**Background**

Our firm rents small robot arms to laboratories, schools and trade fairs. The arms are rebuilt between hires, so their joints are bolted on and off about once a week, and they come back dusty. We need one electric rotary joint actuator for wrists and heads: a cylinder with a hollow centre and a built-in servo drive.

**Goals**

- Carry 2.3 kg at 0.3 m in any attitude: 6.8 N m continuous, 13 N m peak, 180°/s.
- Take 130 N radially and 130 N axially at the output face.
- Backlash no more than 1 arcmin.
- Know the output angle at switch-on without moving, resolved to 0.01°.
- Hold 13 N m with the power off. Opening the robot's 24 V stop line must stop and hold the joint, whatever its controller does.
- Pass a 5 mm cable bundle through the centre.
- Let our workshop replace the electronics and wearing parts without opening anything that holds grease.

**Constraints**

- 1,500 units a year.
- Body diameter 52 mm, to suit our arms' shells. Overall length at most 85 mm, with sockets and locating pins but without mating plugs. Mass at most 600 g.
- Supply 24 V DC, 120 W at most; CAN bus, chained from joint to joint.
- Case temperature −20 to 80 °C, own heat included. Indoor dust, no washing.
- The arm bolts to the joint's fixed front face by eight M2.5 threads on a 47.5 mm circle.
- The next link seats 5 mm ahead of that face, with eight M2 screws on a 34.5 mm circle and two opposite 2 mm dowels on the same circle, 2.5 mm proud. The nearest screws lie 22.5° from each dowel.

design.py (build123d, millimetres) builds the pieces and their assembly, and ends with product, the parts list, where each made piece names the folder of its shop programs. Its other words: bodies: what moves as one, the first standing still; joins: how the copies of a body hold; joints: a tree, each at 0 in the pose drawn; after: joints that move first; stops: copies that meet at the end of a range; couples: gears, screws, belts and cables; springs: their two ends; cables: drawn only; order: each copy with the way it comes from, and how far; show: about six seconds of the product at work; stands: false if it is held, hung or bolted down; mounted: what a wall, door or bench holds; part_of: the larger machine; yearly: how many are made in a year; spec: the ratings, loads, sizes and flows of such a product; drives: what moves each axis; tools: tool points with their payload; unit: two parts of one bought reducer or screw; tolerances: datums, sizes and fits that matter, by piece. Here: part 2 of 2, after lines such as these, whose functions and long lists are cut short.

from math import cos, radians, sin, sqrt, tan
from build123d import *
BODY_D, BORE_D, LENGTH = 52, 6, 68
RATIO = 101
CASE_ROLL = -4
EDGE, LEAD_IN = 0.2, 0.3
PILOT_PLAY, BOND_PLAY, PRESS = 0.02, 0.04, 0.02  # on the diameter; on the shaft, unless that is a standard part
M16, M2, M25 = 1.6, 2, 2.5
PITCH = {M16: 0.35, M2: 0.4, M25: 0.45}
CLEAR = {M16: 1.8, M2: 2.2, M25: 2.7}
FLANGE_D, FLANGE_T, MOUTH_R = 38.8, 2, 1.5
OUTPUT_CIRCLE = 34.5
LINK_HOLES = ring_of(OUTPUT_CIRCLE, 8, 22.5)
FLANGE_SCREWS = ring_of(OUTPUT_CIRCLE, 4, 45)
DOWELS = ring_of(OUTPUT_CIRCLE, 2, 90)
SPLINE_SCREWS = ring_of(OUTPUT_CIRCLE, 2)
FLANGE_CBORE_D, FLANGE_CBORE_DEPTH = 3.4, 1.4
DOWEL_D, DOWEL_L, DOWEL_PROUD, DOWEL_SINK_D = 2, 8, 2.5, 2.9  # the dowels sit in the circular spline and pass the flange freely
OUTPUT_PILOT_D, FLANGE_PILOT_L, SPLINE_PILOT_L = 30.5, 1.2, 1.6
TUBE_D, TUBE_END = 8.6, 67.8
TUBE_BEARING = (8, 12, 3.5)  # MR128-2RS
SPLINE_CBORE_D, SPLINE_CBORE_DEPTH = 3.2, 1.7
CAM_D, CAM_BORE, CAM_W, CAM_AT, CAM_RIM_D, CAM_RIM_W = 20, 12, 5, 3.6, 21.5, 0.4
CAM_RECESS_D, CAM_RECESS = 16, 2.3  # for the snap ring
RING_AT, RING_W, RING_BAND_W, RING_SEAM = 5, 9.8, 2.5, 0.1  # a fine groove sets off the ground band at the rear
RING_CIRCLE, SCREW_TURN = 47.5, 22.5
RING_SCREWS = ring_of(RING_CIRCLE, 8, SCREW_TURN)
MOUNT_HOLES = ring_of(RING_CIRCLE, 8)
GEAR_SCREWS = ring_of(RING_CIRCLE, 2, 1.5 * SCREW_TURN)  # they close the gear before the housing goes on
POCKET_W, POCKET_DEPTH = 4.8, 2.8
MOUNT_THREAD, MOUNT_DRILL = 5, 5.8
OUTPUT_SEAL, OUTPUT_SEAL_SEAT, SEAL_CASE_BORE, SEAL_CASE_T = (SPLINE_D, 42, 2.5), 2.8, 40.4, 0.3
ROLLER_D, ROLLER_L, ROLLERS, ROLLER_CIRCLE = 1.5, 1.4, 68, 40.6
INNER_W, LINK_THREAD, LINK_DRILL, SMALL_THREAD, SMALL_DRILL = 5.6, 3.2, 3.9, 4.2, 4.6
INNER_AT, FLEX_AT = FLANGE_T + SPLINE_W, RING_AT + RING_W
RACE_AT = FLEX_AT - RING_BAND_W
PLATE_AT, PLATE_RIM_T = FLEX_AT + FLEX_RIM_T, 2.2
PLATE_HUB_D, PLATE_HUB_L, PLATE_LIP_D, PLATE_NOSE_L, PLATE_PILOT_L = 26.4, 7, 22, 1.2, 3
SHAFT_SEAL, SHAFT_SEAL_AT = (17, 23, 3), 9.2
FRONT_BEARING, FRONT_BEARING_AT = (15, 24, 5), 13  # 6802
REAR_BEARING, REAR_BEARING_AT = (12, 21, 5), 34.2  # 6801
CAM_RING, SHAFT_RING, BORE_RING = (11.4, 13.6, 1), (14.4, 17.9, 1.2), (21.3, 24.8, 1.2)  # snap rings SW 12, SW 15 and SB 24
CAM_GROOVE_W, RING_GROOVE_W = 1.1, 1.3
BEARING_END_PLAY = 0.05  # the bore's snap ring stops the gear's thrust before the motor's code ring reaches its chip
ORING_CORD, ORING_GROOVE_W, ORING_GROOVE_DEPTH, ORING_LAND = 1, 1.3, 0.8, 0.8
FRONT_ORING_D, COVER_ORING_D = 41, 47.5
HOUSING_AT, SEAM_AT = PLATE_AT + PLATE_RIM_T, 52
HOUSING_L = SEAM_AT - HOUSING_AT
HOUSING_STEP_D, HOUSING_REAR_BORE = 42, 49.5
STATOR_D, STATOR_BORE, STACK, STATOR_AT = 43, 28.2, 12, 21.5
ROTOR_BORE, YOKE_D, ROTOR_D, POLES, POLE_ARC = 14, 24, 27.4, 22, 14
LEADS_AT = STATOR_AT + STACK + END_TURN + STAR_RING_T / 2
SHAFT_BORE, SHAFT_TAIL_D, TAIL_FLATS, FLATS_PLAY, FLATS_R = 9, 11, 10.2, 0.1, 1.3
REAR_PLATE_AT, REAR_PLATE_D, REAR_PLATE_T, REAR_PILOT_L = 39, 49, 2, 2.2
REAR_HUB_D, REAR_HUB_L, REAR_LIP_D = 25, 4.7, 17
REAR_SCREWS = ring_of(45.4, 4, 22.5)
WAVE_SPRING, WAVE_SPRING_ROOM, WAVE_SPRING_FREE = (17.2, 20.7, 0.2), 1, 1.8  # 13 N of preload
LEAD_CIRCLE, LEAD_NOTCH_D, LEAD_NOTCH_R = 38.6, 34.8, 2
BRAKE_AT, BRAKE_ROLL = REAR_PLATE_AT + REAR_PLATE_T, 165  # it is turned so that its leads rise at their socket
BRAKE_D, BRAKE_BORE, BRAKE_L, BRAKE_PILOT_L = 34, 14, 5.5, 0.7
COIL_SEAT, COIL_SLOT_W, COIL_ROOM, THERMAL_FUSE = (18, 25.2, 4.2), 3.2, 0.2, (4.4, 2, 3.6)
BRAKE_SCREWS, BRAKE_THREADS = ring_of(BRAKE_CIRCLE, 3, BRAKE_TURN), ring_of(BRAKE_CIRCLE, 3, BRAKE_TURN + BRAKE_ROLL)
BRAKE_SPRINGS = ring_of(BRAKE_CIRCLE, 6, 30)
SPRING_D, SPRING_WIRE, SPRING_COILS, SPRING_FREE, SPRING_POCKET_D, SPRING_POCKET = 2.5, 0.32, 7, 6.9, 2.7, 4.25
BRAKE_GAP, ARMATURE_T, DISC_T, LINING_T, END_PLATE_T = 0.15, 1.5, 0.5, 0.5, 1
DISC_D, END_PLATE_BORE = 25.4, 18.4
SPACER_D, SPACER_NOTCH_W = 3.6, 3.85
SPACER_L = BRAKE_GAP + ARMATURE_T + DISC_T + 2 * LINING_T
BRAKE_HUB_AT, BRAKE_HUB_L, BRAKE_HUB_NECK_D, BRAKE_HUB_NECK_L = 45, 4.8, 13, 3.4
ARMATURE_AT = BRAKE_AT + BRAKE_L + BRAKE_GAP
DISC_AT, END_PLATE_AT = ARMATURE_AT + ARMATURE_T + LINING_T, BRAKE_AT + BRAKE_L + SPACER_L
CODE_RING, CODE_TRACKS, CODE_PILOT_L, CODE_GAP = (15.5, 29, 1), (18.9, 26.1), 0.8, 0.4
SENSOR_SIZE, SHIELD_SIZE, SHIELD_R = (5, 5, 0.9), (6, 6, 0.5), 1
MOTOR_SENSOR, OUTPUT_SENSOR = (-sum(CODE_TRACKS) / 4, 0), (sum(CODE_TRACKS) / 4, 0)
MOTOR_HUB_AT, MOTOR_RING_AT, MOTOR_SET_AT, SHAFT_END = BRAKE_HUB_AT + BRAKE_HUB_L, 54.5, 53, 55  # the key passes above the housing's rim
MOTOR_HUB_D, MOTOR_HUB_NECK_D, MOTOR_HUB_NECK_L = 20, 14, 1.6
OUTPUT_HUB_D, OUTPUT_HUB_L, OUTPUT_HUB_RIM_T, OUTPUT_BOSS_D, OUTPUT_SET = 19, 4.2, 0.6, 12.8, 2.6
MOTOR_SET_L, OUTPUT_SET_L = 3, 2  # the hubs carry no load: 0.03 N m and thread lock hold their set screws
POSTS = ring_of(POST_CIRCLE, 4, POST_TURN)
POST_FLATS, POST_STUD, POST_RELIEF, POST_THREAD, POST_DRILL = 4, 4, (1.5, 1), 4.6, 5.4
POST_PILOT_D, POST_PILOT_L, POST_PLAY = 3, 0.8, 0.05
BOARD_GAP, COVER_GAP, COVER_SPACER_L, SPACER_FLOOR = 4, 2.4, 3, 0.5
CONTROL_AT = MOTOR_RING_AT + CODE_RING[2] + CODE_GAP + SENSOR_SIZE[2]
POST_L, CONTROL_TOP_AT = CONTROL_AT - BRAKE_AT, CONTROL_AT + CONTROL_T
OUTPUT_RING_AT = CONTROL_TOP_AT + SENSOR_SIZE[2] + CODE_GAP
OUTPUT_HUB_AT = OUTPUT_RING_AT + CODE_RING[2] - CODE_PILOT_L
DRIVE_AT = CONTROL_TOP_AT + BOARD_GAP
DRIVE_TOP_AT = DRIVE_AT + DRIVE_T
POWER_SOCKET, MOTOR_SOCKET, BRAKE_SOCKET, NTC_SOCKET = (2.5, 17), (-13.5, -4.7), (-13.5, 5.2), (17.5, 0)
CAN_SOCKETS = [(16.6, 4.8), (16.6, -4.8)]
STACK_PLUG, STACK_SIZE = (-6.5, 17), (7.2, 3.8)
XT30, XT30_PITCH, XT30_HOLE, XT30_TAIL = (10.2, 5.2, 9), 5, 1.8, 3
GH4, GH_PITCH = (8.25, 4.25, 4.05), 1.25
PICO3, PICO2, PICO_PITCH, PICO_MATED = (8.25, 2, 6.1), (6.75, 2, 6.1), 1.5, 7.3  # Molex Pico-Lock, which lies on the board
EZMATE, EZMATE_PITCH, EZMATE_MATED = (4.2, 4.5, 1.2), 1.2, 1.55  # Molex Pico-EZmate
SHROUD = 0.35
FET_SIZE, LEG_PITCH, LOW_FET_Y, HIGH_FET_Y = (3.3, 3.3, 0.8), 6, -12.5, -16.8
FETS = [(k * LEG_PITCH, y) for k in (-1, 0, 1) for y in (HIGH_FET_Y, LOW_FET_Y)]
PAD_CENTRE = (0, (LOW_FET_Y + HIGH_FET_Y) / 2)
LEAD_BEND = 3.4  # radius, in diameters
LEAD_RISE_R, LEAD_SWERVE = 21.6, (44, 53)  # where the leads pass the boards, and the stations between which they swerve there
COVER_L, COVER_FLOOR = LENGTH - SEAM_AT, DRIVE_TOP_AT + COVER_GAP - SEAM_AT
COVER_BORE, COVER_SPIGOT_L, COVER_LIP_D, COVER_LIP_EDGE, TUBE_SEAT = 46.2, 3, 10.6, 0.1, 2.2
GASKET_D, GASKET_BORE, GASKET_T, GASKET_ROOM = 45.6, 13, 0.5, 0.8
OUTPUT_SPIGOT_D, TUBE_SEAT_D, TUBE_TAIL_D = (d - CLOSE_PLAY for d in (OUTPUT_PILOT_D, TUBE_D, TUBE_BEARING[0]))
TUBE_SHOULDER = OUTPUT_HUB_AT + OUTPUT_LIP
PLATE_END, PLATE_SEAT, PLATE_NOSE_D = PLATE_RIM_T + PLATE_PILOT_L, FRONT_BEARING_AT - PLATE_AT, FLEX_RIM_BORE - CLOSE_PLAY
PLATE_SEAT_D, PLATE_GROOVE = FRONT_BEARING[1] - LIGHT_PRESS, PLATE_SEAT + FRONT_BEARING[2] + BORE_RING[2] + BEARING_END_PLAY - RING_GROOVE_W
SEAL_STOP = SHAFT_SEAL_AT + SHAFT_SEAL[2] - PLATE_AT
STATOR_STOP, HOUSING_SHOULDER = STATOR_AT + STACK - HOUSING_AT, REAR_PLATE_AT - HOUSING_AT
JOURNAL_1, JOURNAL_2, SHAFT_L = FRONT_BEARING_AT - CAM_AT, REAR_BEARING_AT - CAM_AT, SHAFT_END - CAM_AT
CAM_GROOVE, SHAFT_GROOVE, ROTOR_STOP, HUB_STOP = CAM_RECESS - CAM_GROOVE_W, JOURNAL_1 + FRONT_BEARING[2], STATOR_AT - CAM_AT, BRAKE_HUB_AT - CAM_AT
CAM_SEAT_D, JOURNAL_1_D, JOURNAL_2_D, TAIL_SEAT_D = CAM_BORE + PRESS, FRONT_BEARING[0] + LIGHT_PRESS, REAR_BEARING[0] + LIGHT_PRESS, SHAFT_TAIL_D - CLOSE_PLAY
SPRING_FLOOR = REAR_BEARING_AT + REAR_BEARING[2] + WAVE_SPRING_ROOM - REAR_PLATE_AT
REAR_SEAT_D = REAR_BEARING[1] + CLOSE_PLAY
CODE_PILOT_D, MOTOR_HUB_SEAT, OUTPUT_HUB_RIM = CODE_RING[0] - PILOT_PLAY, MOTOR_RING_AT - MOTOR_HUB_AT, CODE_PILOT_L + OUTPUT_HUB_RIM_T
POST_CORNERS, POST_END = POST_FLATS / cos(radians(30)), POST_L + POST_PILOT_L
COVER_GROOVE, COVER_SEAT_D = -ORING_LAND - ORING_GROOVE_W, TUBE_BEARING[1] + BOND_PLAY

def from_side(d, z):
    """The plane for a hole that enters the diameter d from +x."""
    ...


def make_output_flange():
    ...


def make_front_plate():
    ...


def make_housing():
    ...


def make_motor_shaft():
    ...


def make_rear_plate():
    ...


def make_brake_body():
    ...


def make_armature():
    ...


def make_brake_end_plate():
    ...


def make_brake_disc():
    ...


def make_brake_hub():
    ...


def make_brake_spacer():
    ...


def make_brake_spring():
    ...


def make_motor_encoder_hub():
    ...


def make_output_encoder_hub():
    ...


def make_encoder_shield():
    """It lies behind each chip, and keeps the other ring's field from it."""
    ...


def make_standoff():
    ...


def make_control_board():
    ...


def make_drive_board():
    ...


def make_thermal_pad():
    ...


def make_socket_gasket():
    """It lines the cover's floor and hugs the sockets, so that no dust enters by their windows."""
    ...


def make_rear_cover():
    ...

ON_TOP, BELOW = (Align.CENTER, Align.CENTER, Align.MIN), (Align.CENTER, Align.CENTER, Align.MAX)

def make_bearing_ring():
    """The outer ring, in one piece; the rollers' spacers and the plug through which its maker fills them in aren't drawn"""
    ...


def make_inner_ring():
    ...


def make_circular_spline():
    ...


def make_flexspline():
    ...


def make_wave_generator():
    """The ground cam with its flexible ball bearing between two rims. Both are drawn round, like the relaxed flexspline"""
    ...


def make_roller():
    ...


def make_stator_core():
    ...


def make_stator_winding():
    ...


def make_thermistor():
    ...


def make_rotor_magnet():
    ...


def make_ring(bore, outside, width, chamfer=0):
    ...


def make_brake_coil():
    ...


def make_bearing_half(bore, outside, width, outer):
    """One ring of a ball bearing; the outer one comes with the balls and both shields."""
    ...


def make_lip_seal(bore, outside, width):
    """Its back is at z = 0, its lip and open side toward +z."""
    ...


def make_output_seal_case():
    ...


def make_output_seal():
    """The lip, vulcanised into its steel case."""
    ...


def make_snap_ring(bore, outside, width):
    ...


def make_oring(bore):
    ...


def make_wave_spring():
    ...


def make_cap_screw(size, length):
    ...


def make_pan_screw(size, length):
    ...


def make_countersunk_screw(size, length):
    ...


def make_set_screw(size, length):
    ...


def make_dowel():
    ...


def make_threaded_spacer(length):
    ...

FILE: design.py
def make_block(length, width, height):
    with BuildPart() as block:
        Box(length, width, height, align=ON_TOP)
    return block.part


def keyed_outline(length, width):
    """The opening of a socket and the section of its plug: two cut corners let it in one way only."""
    with BuildSketch() as outline:
        Rectangle(length - 2 * SHROUD, width - 2 * SHROUD)
        chamfer(outline.vertices().group_by(Axis.Y)[0], SHROUD)
    return outline.sketch


def make_socket(size, ways, pitch, pin=0.4, tail=0):
    """Its back is at z = 0 and its pins lie on the x axis; tail: how far they pass below."""
    opening = Pos(0, 0, 2 * SHROUD) * keyed_outline(*size[:2])
    with BuildPart() as socket:  # the catalogue's outer sizes with plain pins
        Box(*size, align=ON_TOP)
        extrude(opening, size[2], mode=Mode.SUBTRACT)
        with Locations((0, 0, -tail)), GridLocations(pitch, 0, ways, 1):
            Cylinder(pin / 2, tail + size[2] * 0.8, align=ON_TOP)
    return socket.part


def make_plug(size, ways, pitch, mated, pin=0.4):
    """Drawn where it sits in its socket."""
    section = Pos(0, 0, 2 * SHROUD) * keyed_outline(*size[:2])
    with BuildPart() as plug:
        extrude(section, mated - 2 * SHROUD)
        with Locations((0, 0, mated)):
            Box(size[0], size[1] - SHROUD, SHROUD, align=BELOW)
        with GridLocations(pitch, 0, ways, 1):
            Cylinder((pin - PRESS) / 2, size[2] * 0.85, align=ON_TOP, mode=Mode.SUBTRACT)
    return plug.part


JOINT = Location((0, 0, BODY_D / 2), (-90, 0, 0))
CASE = JOINT * Rot(0, 0, CASE_ROLL)
FORWARD = Rot(180, 0, 0)  # turns a piece's +z toward the output


def case(station, xy=(0, 0), turn=0):
    return CASE * Pos(*xy, station) * Rot(0, 0, turn)


def shaft(station, xy=(0, 0), turn=0):
    return JOINT * Pos(*xy, station) * Rot(0, 0, turn)


def brake(station, xy=(0, 0)):
    return case(station, turn=BRAKE_ROLL) * Pos(*xy)


def point(place):
    return [round(v, 3) for v in place.position]


def side_port(centre):
    """The place of a socket that lies on the drive board's rear face, its mouth toward the leads' notch."""
    return case(DRIVE_TOP_AT + PICO3[1] / 2, centre) * Plane((PICO3[2] / 2, 0, 0), x_dir=(0, -1, 0), z_dir=(-1, 0, 0)).location


if __name__ == "__main__":
    ring_screw, short_screw, long_screw, cover_screw = make_cap_screw(M25, 16), make_cap_screw(M2, 6), make_cap_screw(M2, 14), make_countersunk_screw(M2, 4)
    flange_screw, spline_screw, gear_screw = make_pan_screw(M16, 10), make_cap_screw(M16, 8), make_cap_screw(M16, 5)
    dowel, roller, magnet, spring, spacer = make_dowel(), make_roller(), make_rotor_magnet(), make_brake_spring(), make_brake_spacer()
    lining, code_ring, sensor, shield = make_ring(END_PLATE_BORE, DISC_D, LINING_T), make_ring(*CODE_RING, 0.1), make_block(*SENSOR_SIZE), make_encoder_shield()
    post, board_spacer, cover_spacer = make_standoff(), make_threaded_spacer(BOARD_GAP), make_threaded_spacer(COVER_SPACER_L)
    fet, can_socket = make_block(*FET_SIZE), make_socket(GH4, 4, GH_PITCH)
    motor_port, brake_port, ntc_port = side_port(MOTOR_SOCKET), side_port(BRAKE_SOCKET), case(CONTROL_TOP_AT, NTC_SOCKET, 90)
    output_seal_at, tube_bearing_at = RING_AT + OUTPUT_SEAL_SEAT - OUTPUT_SEAL[2], SEAM_AT + COVER_FLOOR + TUBE_SEAT - TUBE_BEARING[2]

    assembly = Compound(children=[
        case(HOUSING_AT) * make_housing(),  # Housing-1
        case(RING_AT) * make_bearing_ring(),  # Bearing ring-1
        case(FLEX_AT) * make_flexspline(),  # Flexspline-1
        case(PLATE_AT) * make_front_plate(),  # Front plate-1
        *[case(RING_AT + POCKET_DEPTH, xy) * FORWARD * ring_screw for xy in RING_SCREWS],  # Ring screw
        *[case(HOUSING_AT - SPLINE_CBORE_DEPTH, xy) * gear_screw for xy in GEAR_SCREWS],  # Gear screw
        case(output_seal_at) * make_output_seal_case(),  # Output seal case-1
        case(output_seal_at) * make_output_seal(),  # Output seal-1
        *[shaft(RACE_AT, turn=360 * k / ROLLERS) * Pos(ROLLER_CIRCLE / 2, 0) * Rot(0, 45 * (-1) ** k, 0) * roller for k in range(ROLLERS)],  # Bearing roller
        shaft(INNER_AT) * make_inner_ring(),  # Bearing inner ring-1
        shaft(FLANGE_T) * make_circular_spline(),  # Circular spline-1
        *[shaft(FLANGE_T + SPLINE_CBORE_DEPTH, xy) * FORWARD * spline_screw for xy in SPLINE_SCREWS],  # Spline screw
        *[shaft(-DOWEL_PROUD, xy) * dowel for xy in DOWELS],  # Dowel
        shaft(0) * make_output_flange(),  # Output flange-1
        *[shaft(FLANGE_CBORE_DEPTH, xy) * FORWARD * flange_screw for xy in FLANGE_SCREWS],  # Flange screw
        shaft(CAM_AT) * make_motor_shaft(),  # Motor shaft-1
        shaft(CAM_AT) * make_wave_generator(),  # Wave generator-1
        shaft(CAM_AT + CAM_RECESS - CAM_RING[2]) * make_snap_ring(*CAM_RING),  # Cam snap ring-1
        case(SHAFT_SEAL_AT + SHAFT_SEAL[2]) * FORWARD * make_lip_seal(*SHAFT_SEAL),  # Shaft seal-1
        case(FRONT_BEARING_AT) * make_bearing_half(*FRONT_BEARING, True),  # Front bearing outer-1
        shaft(FRONT_BEARING_AT) * make_bearing_half(*FRONT_BEARING, False),  # Front bearing inner-1
        case(FRONT_BEARING_AT + FRONT_BEARING[2]) * make_snap_ring(*BORE_RING),  # Bore snap ring-1
        shaft(FRONT_BEARING_AT + FRONT_BEARING[2]) * make_snap_ring(*SHAFT_RING),  # Shaft snap ring-1
        case(HOUSING_AT + ORING_LAND + ORING_GROOVE_W / 2) * make_oring(FRONT_ORING_D),  # Front O-ring-1
        case(STATOR_AT) * make_stator_core(),  # Stator core-1
        case(STATOR_AT) * make_stator_winding(),  # Stator winding-1
        case(LEADS_AT, (LEAD_CIRCLE / 2 - LEAD_IN, 0)) * make_thermistor(),  # Thermistor-1
        shaft(STATOR_AT) * make_ring(ROTOR_BORE, YOKE_D, STACK, EDGE),  # Rotor yoke-1
        *[shaft(STATOR_AT, turn=360 * k / POLES) * magnet for k in range(POLES)],  # Rotor magnet
        case(REAR_BEARING_AT) * make_bearing_half(*REAR_BEARING, True),  # Rear bearing outer-1
        shaft(REAR_BEARING_AT) * make_bearing_half(*REAR_BEARING, False),  # Rear bearing inner-1
        case(REAR_BEARING_AT + REAR_BEARING[2] - (WAVE_SPRING_FREE - WAVE_SPRING_ROOM) / 2) * make_wave_spring(),  # Wave spring-1
        case(REAR_PLATE_AT) * make_rear_plate(),  # Rear plate-1
        *[case(BRAKE_AT, xy) * short_screw for xy in REAR_SCREWS],  # Plate screw
        brake(BRAKE_AT) * make_brake_body(),  # Brake body-1
        brake(BRAKE_AT + BRAKE_L - COIL_SEAT[2]) * make_brake_coil(),  # Brake coil-1
        *[brake(BRAKE_AT + BRAKE_L - SPRING_POCKET, xy) * spring for xy in BRAKE_SPRINGS],  # Brake spring
        *[brake(BRAKE_AT + BRAKE_L, xy) * spacer for xy in BRAKE_SCREWS],  # Brake spacer
        brake(ARMATURE_AT) * make_armature(),  # Brake armature-1
        shaft(BRAKE_HUB_AT) * make_brake_hub(),  # Brake hub-1
        shaft(DISC_AT) * make_brake_disc(),  # Brake disc-1
        *[shaft(station) * lining for station in (DISC_AT - LINING_T, DISC_AT + DISC_T)],  # Brake lining
        brake(END_PLATE_AT) * make_brake_end_plate(),  # Brake end plate-1
        *[brake(END_PLATE_AT + END_PLATE_T, xy) * long_screw for xy in BRAKE_SCREWS],  # Brake screw
        shaft(MOTOR_HUB_AT) * make_motor_encoder_hub(),  # Motor encoder hub-1
        shaft(MOTOR_RING_AT) * code_ring,  # Motor encoder ring-1
        shaft(0) * from_side(TAIL_FLATS - FLATS_PLAY + 2 * MOTOR_SET_L, MOTOR_SET_AT).location * make_set_screw(M2, MOTOR_SET_L),  # Motor set screw-1
        shaft(OUTPUT_HUB_AT) * make_output_encoder_hub(),  # Output encoder hub-1
        shaft(OUTPUT_RING_AT) * code_ring,  # Output encoder ring-1
        shaft(OUTPUT_HUB_AT) * from_side(TUBE_SEAT_D + 2 * OUTPUT_SET_L, OUTPUT_SET).location * make_set_screw(M2, OUTPUT_SET_L),  # Output set screw-1
        *[case(BRAKE_AT, xy) * post for xy in POSTS],  # Standoff
        case(CONTROL_AT) * make_control_board(),  # Control board-1
        *[place * sensor for place in (case(CONTROL_AT, MOTOR_SENSOR) * FORWARD, case(CONTROL_TOP_AT, OUTPUT_SENSOR))],  # Encoder chip
        *[place * shield for place in (case(CONTROL_TOP_AT, MOTOR_SENSOR), case(CONTROL_AT, OUTPUT_SENSOR) * FORWARD)],  # Encoder shield
        ntc_port * make_socket(EZMATE, 2, EZMATE_PITCH),  # Thermistor socket-1
        ntc_port * make_plug(EZMATE, 2, EZMATE_PITCH, EZMATE_MATED),  # Thermistor plug-1
        case(CONTROL_TOP_AT, STACK_PLUG) * make_socket((*STACK_SIZE, 2.4), 10, 0.5, 0.2),  # Stacking socket-1
        case(CONTROL_TOP_AT, STACK_PLUG) * make_plug((*STACK_SIZE, 2.4), 10, 0.5, BOARD_GAP, 0.2),  # Stacking header-1
        *[case(CONTROL_TOP_AT, xy) * board_spacer for xy in POSTS],  # Board spacer
        case(DRIVE_AT) * make_drive_board(),  # Drive board-1
        motor_port * make_socket(PICO3, 3, PICO_PITCH),  # Motor socket-1
        motor_port * make_plug(PICO3, 3, PICO_PITCH, PICO_MATED),  # Motor plug-1
        brake_port * make_socket(PICO2, 2, PICO_PITCH),  # Brake socket-1
        brake_port * make_plug(PICO2, 2, PICO_PITCH, PICO_MATED),  # Brake plug-1
        case(DRIVE_TOP_AT, POWER_SOCKET) * make_socket(XT30, 2, XT30_PITCH, 1.6, XT30_TAIL),  # Power socket-1
        *[case(DRIVE_TOP_AT, xy, 90) * can_socket for xy in CAN_SOCKETS],  # CAN socket
        *[case(DRIVE_TOP_AT, xy) * fet for xy in FETS],  # Bridge MOSFET
        case(DRIVE_TOP_AT + FET_SIZE[2], PAD_CENTRE) * make_thermal_pad(),  # Thermal pad-1
        *[case(DRIVE_TOP_AT, xy) * cover_spacer for xy in POSTS],  # Cover spacer
        case(SEAM_AT) * make_rear_cover(),  # Rear cover-1
        case(SEAM_AT + COVER_FLOOR - GASKET_T) * make_socket_gasket(),  # Socket gasket-1
        case(SEAM_AT + COVER_GROOVE + ORING_GROOVE_W / 2) * make_oring(COVER_ORING_D),  # Cover O-ring-1
        case(tube_bearing_at) * make_bearing_half(*TUBE_BEARING, True),  # Tube bearing outer-1
        shaft(tube_bearing_at) * make_bearing_half(*TUBE_BEARING, False),  # Tube bearing inner-1
        *[case(LENGTH, xy) * cover_screw for xy in POSTS],  # Cover screw
    ])


def copies(name, count):
    return [f"{name}-{k + 1}" for k in range(count)]


def made(folder, material, finish, threads=()):
    return {"folder": folder, "material": material, "finish": finish, **({"threads": threads} if threads else {})}


def bought(name, material, finish, grams, **more):
    return {"bought": name, "material": material, "finish": finish, "grams": grams, **more}


def tapped(size, places, start, end, male=False):
    return [{"male": male, "d": size, "pitch": PITCH[size], "from": [x, y, start], "to": [x, y, end]} for x, y in places]


def threaded_spacer(length, grams):
    threads = tapped(M2, [(0, 0)], 0, -POST_STUD, male=True) + tapped(M2, [(0, 0)], length, SPACER_FLOOR)
    return bought(f"hexagon spacer M2 x {length}, male and female", "stainless steel 303", "stainless steel", grams, threads=threads)


def held(*features, **more):
    return {"general": "ISO 2768-mK", "features": list(features), **more}


def fit(d, z, size, **more):
    """The band of the diameter d at z."""
    return {"at": [0, d / 2, z], "size": size, **more}


def level(d, z, band):
    """The band of the face at z, which reaches to the diameter d."""
    return {"at": [0, d / 2, z], "place": band}


def flats(width, z, band):
    """The bands of two flats that face along x."""
    return [{"at": [side * width / 2, 0, z], "place": band} for side in (-1, 1)]


def put(names, way, travel=80):
    return {"put": [names] if isinstance(names, str) else names, "from": way, "travel": travel}


def lead(d, colour, corners):
    """A wire in the case by way of (station, (x, y)) corners, each of them rounded."""
    places, radius = [case(*corner).position for corner in corners], LEAD_BEND * d
    ways = [(b - a).normalized() for a, b in zip(places, places[1:])]
    through = [(places[0], ways[0])]
    for corner, u, v in zip(places[1:], ways, ways[1:]):
        half = radians(u.get_angle(v)) / 2
        leg, rise = radius * tan(half), radius / cos(half) - radius
        through += [(corner - u * leg, u), (corner + (v - u).normalized() * rise, (u + v).normalized()), (corner + v * leg, v)]
    through.append((places[-1], ways[-1]))
    return {"d": d, "finish": f"{colour} plastic", "through": [["case", *([round(v, 3) for v in vector] for vector in pair)] for pair in through]}


def rising(start, y, end):
    """From the stator through the rear plate, over to the boards' notch, and along it to the station end."""
    x = LEAD_RISE_R if start[0] > 0 else -LEAD_RISE_R
    return [(LEADS_AT, start), (LEAD_SWERVE[0], start), (LEAD_SWERVE[1], (x, y)), (end, (x, y))]


def phase_lead(k):
    y, end = MOTOR_SOCKET[1] + k * PICO_PITCH, DRIVE_TOP_AT + PICO3[1] / 2
    return [*rising((-LEAD_CIRCLE / 2, (k - 1) * PICO_PITCH), y, end), (end, (PLUG_BACK, y))]


def thermistor_lead(side):
    y, end = side * EZMATE_PITCH / 2, CONTROL_TOP_AT + EZMATE_MATED - SHROUD / 2
    return [(LEADS_AT + 1, (LEAD_CIRCLE / 2, y)), *rising((LEAD_CIRCLE / 2, y), y, end)[1:], (end, (NTC_SOCKET[0] + (EZMATE[1] - SHROUD) / 2, y))]


def brake_lead(side):
    station, y, end = BRAKE_AT + BRAKE_L / 2, BRAKE_SOCKET[1] + side * PICO_PITCH / 2, DRIVE_TOP_AT + PICO2[1] / 2
    start = Vector(COIL_SEAT[1] / 2 - LEAD_IN + THERMAL_FUSE[0], -side * THERMAL_FUSE[1] / 4).rotate(Axis.Z, BRAKE_ROLL)
    return [(station, (start.X, start.Y)), (station, (-LEAD_RISE_R, y)), (end, (-LEAD_RISE_R, y)), (end, (PLUG_BACK, y))]


PLUG_BACK = MOTOR_SOCKET[0] + PICO3[2] / 2 - PICO_MATED
FRONT, REAR, SIDE = [0, -1, 0], [0, 1, 0], [1, 0, 0]
NOTCH_SIDE = [round(v, 4) for v in -Plane(CASE).x_dir]
AXIS = {"at": point(case(0)), "axis": REAR}
ALU, PALE = "aluminium 6061-T6", "#d9dcd8 anodised aluminium"
GEAR_SET = "strain wave gear set, size 11, ratio 101, hat type, with matched wave generator, bore 12 H6"
OUTPUT_BEARING = "crossed roller bearing 30.5 x 52 x 9.8 for size 11 hat gears, preloaded, P5"
MOTOR = "frameless torque motor 43 x 12, 24 V, 0.14 N m rated, 0.28 N m peak, with thermistor"
CASED_SEAL = "lip seal in a steel case 38.5 x 42 x 2.5"
CODE = "nonius encoder ring magnet 15.5 x 29 x 1, 32 and 31 pole pairs, on a steel back"
ROLLER_NAMES, MAGNET_NAMES, FET_NAMES = copies("Bearing roller", ROLLERS), copies("Rotor magnet", POLES), copies("Bridge MOSFET", len(FETS))

product = {
    "name": "Hollow strain wave robot joint actuator, 52 mm",
    "yearly": 1500,
    "pieces": {
        "Output flange": made("output_flange", ALU, PALE),
        "Front plate": made("front_plate", "steel C45", "blackened steel"),
        "Housing": made("housing", ALU, PALE),
        "Motor shaft": made("motor_shaft", "alloy steel 42CrMo4", "steel"),
        "Rear plate": made("rear_plate", ALU, "aluminium"),
        "Brake body": made("brake_body", "free-cutting steel 11SMnPb30", "zinc steel"),
        "Brake armature": made("armature", "steel DC01", "nickel"),
        "Brake end plate": made("brake_end_plate", "steel DC01", "nickel"),
        "Brake disc": made("brake_disc", "stainless steel 304", "stainless steel"),
        "Brake hub": made("brake_hub", "free-cutting steel 11SMnPb30", "nickel"),
        "Brake spacer": made("brake_spacer", "stainless steel 303", "stainless steel"),
        "Brake spring": made("brake_spring", "spring steel", "steel"),
        "Motor encoder hub": made("motor_encoder_hub", ALU, "aluminium"),
        "Output encoder hub": made("output_encoder_hub", ALU, "aluminium"),
        "Encoder shield": made("encoder_shield", "electrical steel M400-50A", "#55585c steel"),
        "Standoff": made("standoff", "stainless steel 303", "stainless steel",
                         tapped(M2, [(0, 0)], -POST_RELIEF[1], -POST_STUD, male=True) + tapped(M2, [(0, 0)], POST_END, POST_END - POST_THREAD)),
        "Control board": made("control_board", "FR4", "green plastic"),
        "Drive board": made("drive_board", "FR4", "green plastic"),
        "Thermal pad": made("thermal_pad", "silicone", "#7fa6c9 rubber"),
        "Socket gasket": made("socket_gasket", "rubber", "black rubber"),
        "Rear cover": made("rear_cover", ALU, PALE),
        "Bearing ring": bought(OUTPUT_BEARING, "bearing steel 100Cr6", "blackened steel", 48,
                               threads=tapped(M25, MOUNT_HOLES, 0, MOUNT_THREAD) + tapped(M16, GEAR_SCREWS, RING_W, RING_W - SMALL_THREAD)),
        "Bearing inner ring": bought(OUTPUT_BEARING, "bearing steel 100Cr6", "steel", 21,
                                     threads=tapped(M2, LINK_HOLES, 0, LINK_THREAD) + tapped(M16, FLANGE_SCREWS + SPLINE_SCREWS, 0, SMALL_THREAD)),
        "Bearing roller": bought(OUTPUT_BEARING, "bearing steel 100Cr6", "steel", 0.019),
        "Circular spline": bought(GEAR_SET, "steel", "blackened steel", 22),
        "Flexspline": bought(GEAR_SET, "steel", "chrome", 11),
        "Wave generator": bought(GEAR_SET, "steel", "steel", 13),
        "Stator core": bought(MOTOR, "electrical steel", "#55585c steel", 45),
        "Stator winding": bought(MOTOR, "copper", "copper", 26),
        "Thermistor": bought(MOTOR, "epoxy", "black plastic", 0.02),
        "Rotor yoke": bought(MOTOR, "steel", "steel", 28),
        "Rotor magnet": bought(MOTOR, "NdFeB", "nickel", 0.48),
        "Brake coil": bought("brake coil on its bobbin, 26 ohm, 24 V, 22 W to release and 2 W to hold, with a 150 C thermal fuse, for 0.144 N m", "copper", "copper", 6),
        "Brake lining": bought("friction lining ring 18.4 x 25.4 x 0.5, moulded brake compound, ground, friction 0.3 or more", "friction compound", "#6b4a2b plastic", 0.25),  # the order still lacks an upper limit: above about 0.33 a stop could overload the gear
        "Front bearing outer": {"bought": "BEARING 6802"},
        "Front bearing inner": {"bought": "BEARING 6802"},
        "Rear bearing outer": {"bought": "BEARING 6801"},
        "Rear bearing inner": {"bought": "BEARING 6801"},
        "Tube bearing outer": bought("ball bearing MR128-2RS 8 x 12 x 3.5", "steel", "steel", 0.6),
        "Tube bearing inner": bought("ball bearing MR128-2RS 8 x 12 x 3.5", "steel", "steel", 0.4),
        "Output seal case": bought(CASED_SEAL, "steel", "blackened steel", 0.9),
        "Output seal": bought(CASED_SEAL, "rubber NBR", "black rubber", 0.3),
        "Shaft seal": bought("lip seal 17 x 23 x 3, FKM on a steel insert", "rubber FKM", "black rubber", 0.8),
        "Front O-ring": {"bought": "ORING 41x1", "material": "rubber NBR"},
        "Cover O-ring": {"bought": "ORING 47.5x1", "material": "rubber NBR"},
        "Bore snap ring": bought("circlip for bores, snap ring SB 24", "spring steel", "blackened steel", 1.1, flexible=True),
        "Shaft snap ring": bought("circlip for shafts, snap ring SW 15", "spring steel", "blackened steel", 0.7, flexible=True),
        "Cam snap ring": bought("circlip for shafts, snap ring SW 12", "spring steel", "blackened steel", 0.3, flexible=True),
        "Wave spring": bought("wave spring washer 17.2 x 20.7 x 0.2", "spring steel", "steel", 0.17, flexible=True),
        "Motor encoder ring": bought(CODE, "bonded ferrite", "#303030 plastic", 2.6),
        "Output encoder ring": bought(CODE, "bonded ferrite", "#303030 plastic", 2.6),
        "Encoder chip": bought("iC-MU off-axis magnetic nonius encoder chip, 19 bits, SPI, DFN16 5 x 5", "epoxy", "black plastic", 0.07),
        "Bridge MOSFET": bought("MOSFET CSD18543Q3A, 60 V 12 A", "epoxy", "black plastic", 0.03),
        "Power socket": bought("XT30UPB-M socket, 15 A", "PA6", "yellow plastic", 1.2),
        "CAN socket": bought("JST GH socket BM04B, 1 A", "PA6", "#e8e0c8 plastic", 0.18),
        "Motor socket": bought("Molex Pico-Lock socket 504050-0391, 3.5 A, 105 C", "PA6", "black plastic", 0.15),
        "Motor plug": bought("Molex Pico-Lock plug 504051-0301, 3.5 A, 105 C", "PA6", "black plastic", 0.1),
        "Brake socket": bought("Molex Pico-Lock socket 504050-0291, 3.5 A, 105 C", "PA6", "black plastic", 0.12),
        "Brake plug": bought("Molex Pico-Lock plug 504051-0201, 3.5 A, 105 C", "PA6", "black plastic", 0.08),
        "Thermistor socket": bought("Molex Pico-EZmate socket 78171-0002, 2 A, 105 C", "PA6", "black plastic", 0.04),
        "Thermistor plug": bought("Molex Pico-EZmate plug 78172-0002, 2 A, 105 C", "PA6", "black plastic", 0.03),
        "Stacking socket": bought("Hirose DF12 socket, 20 ways", "PA6", "#e8e0c8 plastic", 0.08),
        "Stacking header": bought("Hirose DF12 header, 20 ways, 4 mm", "PA6", "#e8e0c8 plastic", 0.1),
        "Board spacer": threaded_spacer(BOARD_GAP, 0.45),
        "Cover spacer": threaded_spacer(COVER_SPACER_L, 0.35),
        "Ring screw": {"bought": "ISO4762 M2.5x16", "finish": "blackened steel"},
        "Spline screw": {"bought": "ISO4762 M1.6x8", "finish": "blackened steel"},
        "Gear screw": {"bought": "ISO4762 M1.6x5", "finish": "blackened steel"},
        "Flange screw": {"bought": "ISO7045 M1.6x10", "finish": "stainless steel"},
        "Plate screw": {"bought": "ISO4762 M2x6", "finish": "blackened steel"},
        "Brake screw": {"bought": "ISO4762 M2x14", "finish": "blackened steel"},
        "Motor set screw": {"bought": "ISO4026 M2x3", "finish": "stainless steel"},
        "Output set screw": {"bought": "ISO4026 M2x2", "finish": "stainless steel"},
        "Cover screw": {"bought": "ISO10642 M2x4", "finish": "blackened steel"},
        "Dowel": bought("hardened dowel pin ISO 8734 2 m6 x 8", "bearing steel 100Cr6", "steel", 0.2),
    },
    "bodies": {
        "case": ["Housing-1"],
        "output": ["Output flange-1", "Circular spline-1", "Bearing inner ring-1", *copies("Spline screw", 2), *copies("Dowel", 2), *copies("Flange screw", 4),
                   "Output encoder hub-1", "Output encoder ring-1", "Output set screw-1", "Tube bearing inner-1"],
        "rollers": ROLLER_NAMES,
        # The wave generator's outer ring really stands with the flexspline, and the brake disc floats along its square
        "rotor": ["Motor shaft-1", "Wave generator-1", "Cam snap ring-1", "Front bearing inner-1", "Shaft snap ring-1", "Rotor yoke-1", *MAGNET_NAMES, "Rear bearing inner-1",
                  "Brake hub-1", "Brake disc-1", *copies("Brake lining", 2), "Motor encoder hub-1", "Motor encoder ring-1", "Motor set screw-1"],
        "armature": ["Brake armature-1"],
    },
    # All screws and spacers but the cover's take thread lock, and the metal faces round the gear's grease take flange sealant; neither is drawn
    "joins": [
        *[[name, "Circular spline-1", "press"] for name in copies("Dowel", 2)],
        ["Output seal case-1", "Bearing ring-1", "press"], ["Shaft seal-1", "Front plate-1", "press"],
        ["Wave generator-1", "Motor shaft-1", "press"], ["Front bearing inner-1", "Motor shaft-1", "press"], ["Rear bearing inner-1", "Motor shaft-1", "press"],
        ["Front bearing outer-1", "Front plate-1", "press"],
        # The stator's bond cures in the warmed housing, which then shrinks onto it
        ["Stator core-1", "Housing-1", "glue"], ["Rotor yoke-1", "Motor shaft-1", "glue"], ["Brake coil-1", "Brake body-1", "glue"],
        *[[name, "Brake disc-1", "glue"] for name in copies("Brake lining", 2)],
        ["Motor encoder ring-1", "Motor encoder hub-1", "glue"], ["Output encoder ring-1", "Output encoder hub-1", "glue"],
        *[[name, "Control board-1", "glue"] for name in copies("Encoder shield", 2)],
        *[[name, "Control board-1", "solder"] for name in (*copies("Encoder chip", 2), "Thermistor socket-1", "Stacking socket-1")],
        *[[name, "Drive board-1", "solder"] for name in (*FET_NAMES, *copies("CAN socket", 2), "Power socket-1", "Motor socket-1", "Brake socket-1", "Stacking header-1")],
        *[[f"{name} plug-1", f"{name} socket-1", "press"] for name in ("Motor", "Brake", "Thermistor")],  # their latches aren't drawn
        ["Socket gasket-1", "Rear cover-1", "glue"], ["Tube bearing outer-1", "Rear cover-1", "glue"],  # this bond cures with the cover on, in line with the tube
        *[[name, "Rotor yoke-1", "glue"] for name in MAGNET_NAMES],
    ],

    "joints": [
        {"name": "output", "type": "hinge", "on": "case", "moves": "output", **AXIS, "after": {"brake release": BRAKE_GAP}},
        {"name": "motor", "type": "hinge", "on": "case", "moves": "rotor", **AXIS},
        {"name": "roller cage", "type": "hinge", "on": "case", "moves": "rollers", **AXIS},
        {"name": "brake release", "type": "slide", "on": "case", "moves": "armature", "at": point(case(ARMATURE_AT)), "axis": FRONT, "range": [0, BRAKE_GAP]},
    ],
    "stops": [
        {"joint": "brake release", "at": 0, "between": ["Brake armature-1", "Brake lining-1"]},
        {"joint": "brake release", "at": BRAKE_GAP, "between": ["Brake armature-1", "Brake body-1"]},
    ],
    "couples": [
        {"follows": "motor", "drive": "output", "ratio": RATIO, "between": ["Wave generator-1", "Circular spline-1"], "unit": True},
    ],
    "springs": [{"copy": name, "from": ["case", point(brake(BRAKE_AT + BRAKE_L - SPRING_POCKET, xy))], "to": ["armature", point(brake(ARMATURE_AT, xy))]}
                for name, xy in zip(copies("Brake spring", len(BRAKE_SPRINGS)), BRAKE_SPRINGS)],
    # The gear passes on 65% of the torque, and seals and bearings take 0.02 N m at the motor: 6.8 N m needs 0.124 of its 0.14, and 13 needs 0.22 of its 0.28.
    # The brake holds 0.144 N m, which is 14.5 N m at the output.
    "drives": [{"joint": "output", "by": ["Stator core-1", "Rotor yoke-1"], "rated": 6.8, "peak": 13, "speed": 180, "brake": True}],
    "tools": [{"on": "Output flange-1", "at": point(case(0)), "payload_kg": 2.3}],  # on a link of 0.3 m, which isn't drawn
    # VM: 24 to 36 V, 5 A, from the robot through the XT30 socket and a fuse. The robot's supply takes back the braking energy;
    #   if it doesn't, a monitor shuts the bridge and the brake driver off at 38.5 V, before the surge diode conducts.
    # STOP: 24 V, 2 mA, through the robot's stop button, on the fourth pin of both GH sockets. It feeds the brake driver and enables the gate driver,
    #   so that opening it cuts the motor and closes the brake, whatever VM and the controller do.
    # +5V: 0.25 A, from a converter on the drive board; it feeds both encoder chips, and a 3.3 V regulator on each board.
    # Motor: 1.8 A at rated and 3.1 A at peak torque, from the drive board's six-MOSFET bridge by three AWG 24 leads and a Pico-Lock plug.
    # Brake: 0.9 A for 0.1 s, then 0.28 A, both regulated and timed by a solenoid driver on the drive board, by two AWG 28 leads and a Pico-Lock plug.
    # Thermistor: to an analogue input of the control board by two AWG 30 leads and the Pico-EZmate plug.
    # Encoders: both chips are in a chain on the control board's SPI bus. CAN: in and out on the two rear GH sockets.
    "cables": [
        *[lead(1.1, colour, phase_lead(k)) for k, colour in ((-1, "yellow"), (0, "green"), (1, "blue"))],
        *[lead(0.55, "white", thermistor_lead(side)) for side in (-1, 1)],
        *[lead(0.7, colour, brake_lead(side)) for side, colour in ((-1, "red"), (1, "black"))],
    ],
    "order": [
        put(["Bearing ring-1", "Bearing inner ring-1", *ROLLER_NAMES], REAR),
        put("Circular spline-1", FRONT), put(copies("Spline screw", 2), FRONT), put(copies("Dowel", 2), FRONT), put(["Output seal case-1", "Output seal-1"], FRONT),
        put("Flexspline-1", REAR),
        {"group": "plate", "steps": [
            put("Front plate-1", REAR), put("Shaft seal-1", FRONT), put(["Front bearing outer-1", "Front bearing inner-1"], REAR), put("Bore snap ring-1", REAR),
            put("Front O-ring-1", REAR)]},
        put("@plate", REAR), put(copies("Gear screw", 2), REAR),
        # The wave generator enters the flexspline at its toothed end, turning slowly, while a sleeve backs the front bearing's inner ring
        {"group": "shaft", "steps": [put("Motor shaft-1", REAR), put("Wave generator-1", FRONT), put("Cam snap ring-1", FRONT)]},
        put("@shaft", FRONT), put("Shaft snap ring-1", REAR), put(["Rotor yoke-1", *MAGNET_NAMES], REAR),
        put(["Rear bearing outer-1", "Rear bearing inner-1"], REAR),  # the shaft's nose stands on the anvil
        {"group": "stator", "steps": [put("Housing-1", REAR), put(["Stator core-1", "Stator winding-1", "Thermistor-1"], FRONT)]},
        put("@stator", REAR), put(copies("Ring screw", 8), FRONT),
        put("Output flange-1", FRONT), put(copies("Flange screw", 4), FRONT),
        put("Wave spring-1", REAR), put("Rear plate-1", REAR), put(copies("Plate screw", 4), REAR),
        {"group": "brake magnet", "steps": [put("Brake body-1", REAR), put("Brake coil-1", REAR)]},
        {"group": "lined disc", "steps": [put("Brake disc-1", REAR), put("Brake lining-1", FRONT), put("Brake lining-2", REAR)]},
        put("@brake magnet", REAR), put(copies("Brake spring", 6), REAR), put("Brake armature-1", REAR), put(copies("Brake spacer", 3), REAR),
        put("Brake hub-1", REAR), put("@lined disc", REAR), put("Brake end plate-1", REAR), put(copies("Brake screw", 3), REAR),
        {"group": "motor encoder", "steps": [put("Motor encoder hub-1", REAR), put("Motor encoder ring-1", REAR)]},
        put("@motor encoder", REAR), put("Motor set screw-1", SIDE, 30), put(copies("Standoff", 4), REAR),
        {"group": "control", "steps": [
            put("Control board-1", REAR), put(["Encoder chip-1", "Encoder shield-2"], FRONT),
            put(["Encoder chip-2", "Encoder shield-1", "Thermistor socket-1", "Stacking socket-1"], REAR)]},
        put("@control", REAR), put(copies("Board spacer", 4), REAR), put("Thermistor plug-1", REAR, 5),
        {"group": "output encoder", "steps": [put("Output encoder hub-1", REAR), put("Output encoder ring-1", FRONT)]},
        put("@output encoder", REAR), put("Output set screw-1", SIDE, 30),
        # Each board is screwed down first, with the leads standing in its notch; the plugs then go in on its open rear face
        {"group": "drive", "steps": [
            put("Drive board-1", REAR), put([*FET_NAMES, *copies("CAN socket", 2), "Power socket-1", "Motor socket-1", "Brake socket-1"], REAR), put("Stacking header-1", FRONT)]},
        put("@drive", REAR), put(copies("Cover spacer", 4), REAR), put(["Motor plug-1", "Brake plug-1"], NOTCH_SIDE, 12), put("Thermal pad-1", REAR),
        {"group": "cover", "steps": [
            put("Rear cover-1", REAR), put(["Tube bearing outer-1", "Tube bearing inner-1"], FRONT), put("Socket gasket-1", FRONT), put("Cover O-ring-1", FRONT)]},
        put("@cover", REAR), put(copies("Cover screw", 4), REAR),
    ],
    "show": [
        {"move": {"brake release": BRAKE_GAP}, "seconds": 0.3},
        *[{"move": {"output": angle, "roller cage": angle / 2}, "seconds": seconds} for angle, seconds in ((200, 1.8), (-90, 2.6), (0, 1))],
        {"move": {"brake release": 0}, "seconds": 0.3},
    ],
    "stands": False,
    "mounted": ["Bearing ring-1"],
    "part_of": "robot arm",
    "tolerances": {
        "Motor shaft": held(
            fit(CAM_SEAT_D, CAM_W - 1, "js5", position=0.01), fit(SHAFT_SEAL[0], JOURNAL_1 - 2, "h8", ra=0.4), fit(JOURNAL_1_D, JOURNAL_1 + 2, "js5"),
            fit(ROTOR_BORE - BOND_PLAY, ROTOR_STOP + 2, "js7"), fit(JOURNAL_2_D, JOURNAL_2 + 2, "js5", position=0.01), fit(TAIL_SEAT_D, HUB_STOP + 2, "js6", position=0.01),
            fit(SHAFT_BORE, SHAFT_L / 2, "H11", position=0.15), *flats(TAIL_FLATS - FLATS_PLAY, HUB_STOP + 2, 0.025),
            level(REAR_BEARING[0] - 0.5, HUB_STOP, 0.05), datums=[[0, 8, JOURNAL_1], [0, JOURNAL_1_D / 2, JOURNAL_1 + 2]]),
        "Front plate": held(
            fit(PLATE_SEAT_D, PLATE_SEAT + 2, "JS6", position=0.015), fit(PLATE_NOSE_D, -PLATE_NOSE_L / 3, "js6"), fit(SHAFT_SEAL[1], SEAL_STOP - 1, "H8"),
            fit(STATOR_D - PILOT_PLAY, PLATE_RIM_T + ORING_LAND / 2, "js6", position=0.02), level(STATOR_D + 1, PLATE_RIM_T, 0.03), level(PLATE_LIP_D + 1, PLATE_SEAT, BEARING_END_PLAY / 2),
            level((PLATE_SEAT_D + BORE_RING[1]) / 2, PLATE_GROOVE + RING_GROOVE_W, BEARING_END_PLAY / 2),
            datums=[[0, STATOR_D / 2 + 1, 0], [0, PLATE_NOSE_D / 2, -PLATE_NOSE_L / 3]]),
        "Housing": held(
            fit(STATOR_D, STATOR_STOP / 2, "H7"), fit(HOUSING_STEP_D, HOUSING_SHOULDER - 1, "H7", position=0.02), fit(HOUSING_REAR_BORE, HOUSING_L - 2, "H7", position=0.04),
            level(HOUSING_REAR_BORE - 2, HOUSING_SHOULDER, 0.03), level(BODY_D - 1.2, HOUSING_L, 0.03), datums=[[0, STATOR_D / 2 + 1, 0], [0, STATOR_D / 2, STATOR_STOP / 2]]),
        "Rear plate": held(
            fit(REAR_SEAT_D, -REAR_PILOT_L, "H6"), fit(HOUSING_STEP_D - PILOT_PLAY, -REAR_PILOT_L / 2, "js6"), fit(REAR_LIP_D, (SPRING_FLOOR + REAR_PLATE_T) / 2, "H7"),
            level(BRAKE_D, REAR_PLATE_T, 0.03)),
        "Output flange": held(
            fit(OUTPUT_SPIGOT_D, FLANGE_T + FLANGE_PILOT_L / 3, "js6"), fit(TUBE_TAIL_D, TUBE_END - 2, "js7", position=0.03),
            fit(TUBE_SEAT_D, OUTPUT_HUB_AT + 1, "js7", position=0.03), level(TUBE_D - 0.3, TUBE_SHOULDER, 0.03)),
        "Rear cover": held(fit(HOUSING_REAR_BORE - PILOT_PLAY, -ORING_LAND / 2, "js7"), fit(COVER_SEAT_D, COVER_FLOOR + TUBE_SEAT / 2, "H7", position=0.02)),
        "Motor encoder hub": held(fit(SHAFT_TAIL_D, 1, "H7"), fit(CODE_PILOT_D, MOTOR_HUB_SEAT + EDGE, "js7"), level(MOTOR_HUB_D - 1, MOTOR_HUB_SEAT, 0.03)),
        "Output encoder hub": held(fit(TUBE_D, 1, "H7"), fit(CODE_PILOT_D, CODE_PILOT_L - EDGE, "js7"), level(OUTPUT_HUB_D - 1, CODE_PILOT_L, 0.03)),
        "Standoff": held(fit(POST_PILOT_D - POST_PLAY, POST_L + EDGE, "h9"), level(POST_FLATS - 0.5, POST_L, 0.03)),
        "Brake body": held(fit(REAR_LIP_D - PILOT_PLAY, -EDGE, "js7")),
        "Brake hub": held(fit(SHAFT_TAIL_D + FLATS_PLAY, BRAKE_HUB_L / 2, "H9"), *flats(TAIL_FLATS, BRAKE_HUB_L / 2, 0.025), level(BRAKE_HUB_NECK_D - 1, BRAKE_HUB_L, 0.03)),
        "Brake spacer": held(level((SPACER_D + CLEAR[M2]) / 2, SPACER_L, 0.02)),
        "Brake armature": held(level(DISC_D, ARMATURE_T, 0.01)),
    },
    "spec": {
        # 80 C is the limit of the case, the joint's own heat included; the controller stops the joint and closes the brake as the thermistor nears it
        "size": [BODY_D, None, BODY_D], "grams": 495, "volts": 24, "watts": 120, "celsius": [-20, 80],
        "mates": [["Bearing ring-1", f"PCD {RING_CIRCLE}"], ["Output flange-1", f"PCD {OUTPUT_CIRCLE}"]],
        "loads": [{"on": "Output flange-1", "newtons": 130, "way": [0, 0, -1], "at": point(case(0))},
                  {"on": "Output flange-1", "newtons": 130, "way": REAR, "at": point(case(0))}, {"joint": "output", "newton_metres": 13}],
    },
}
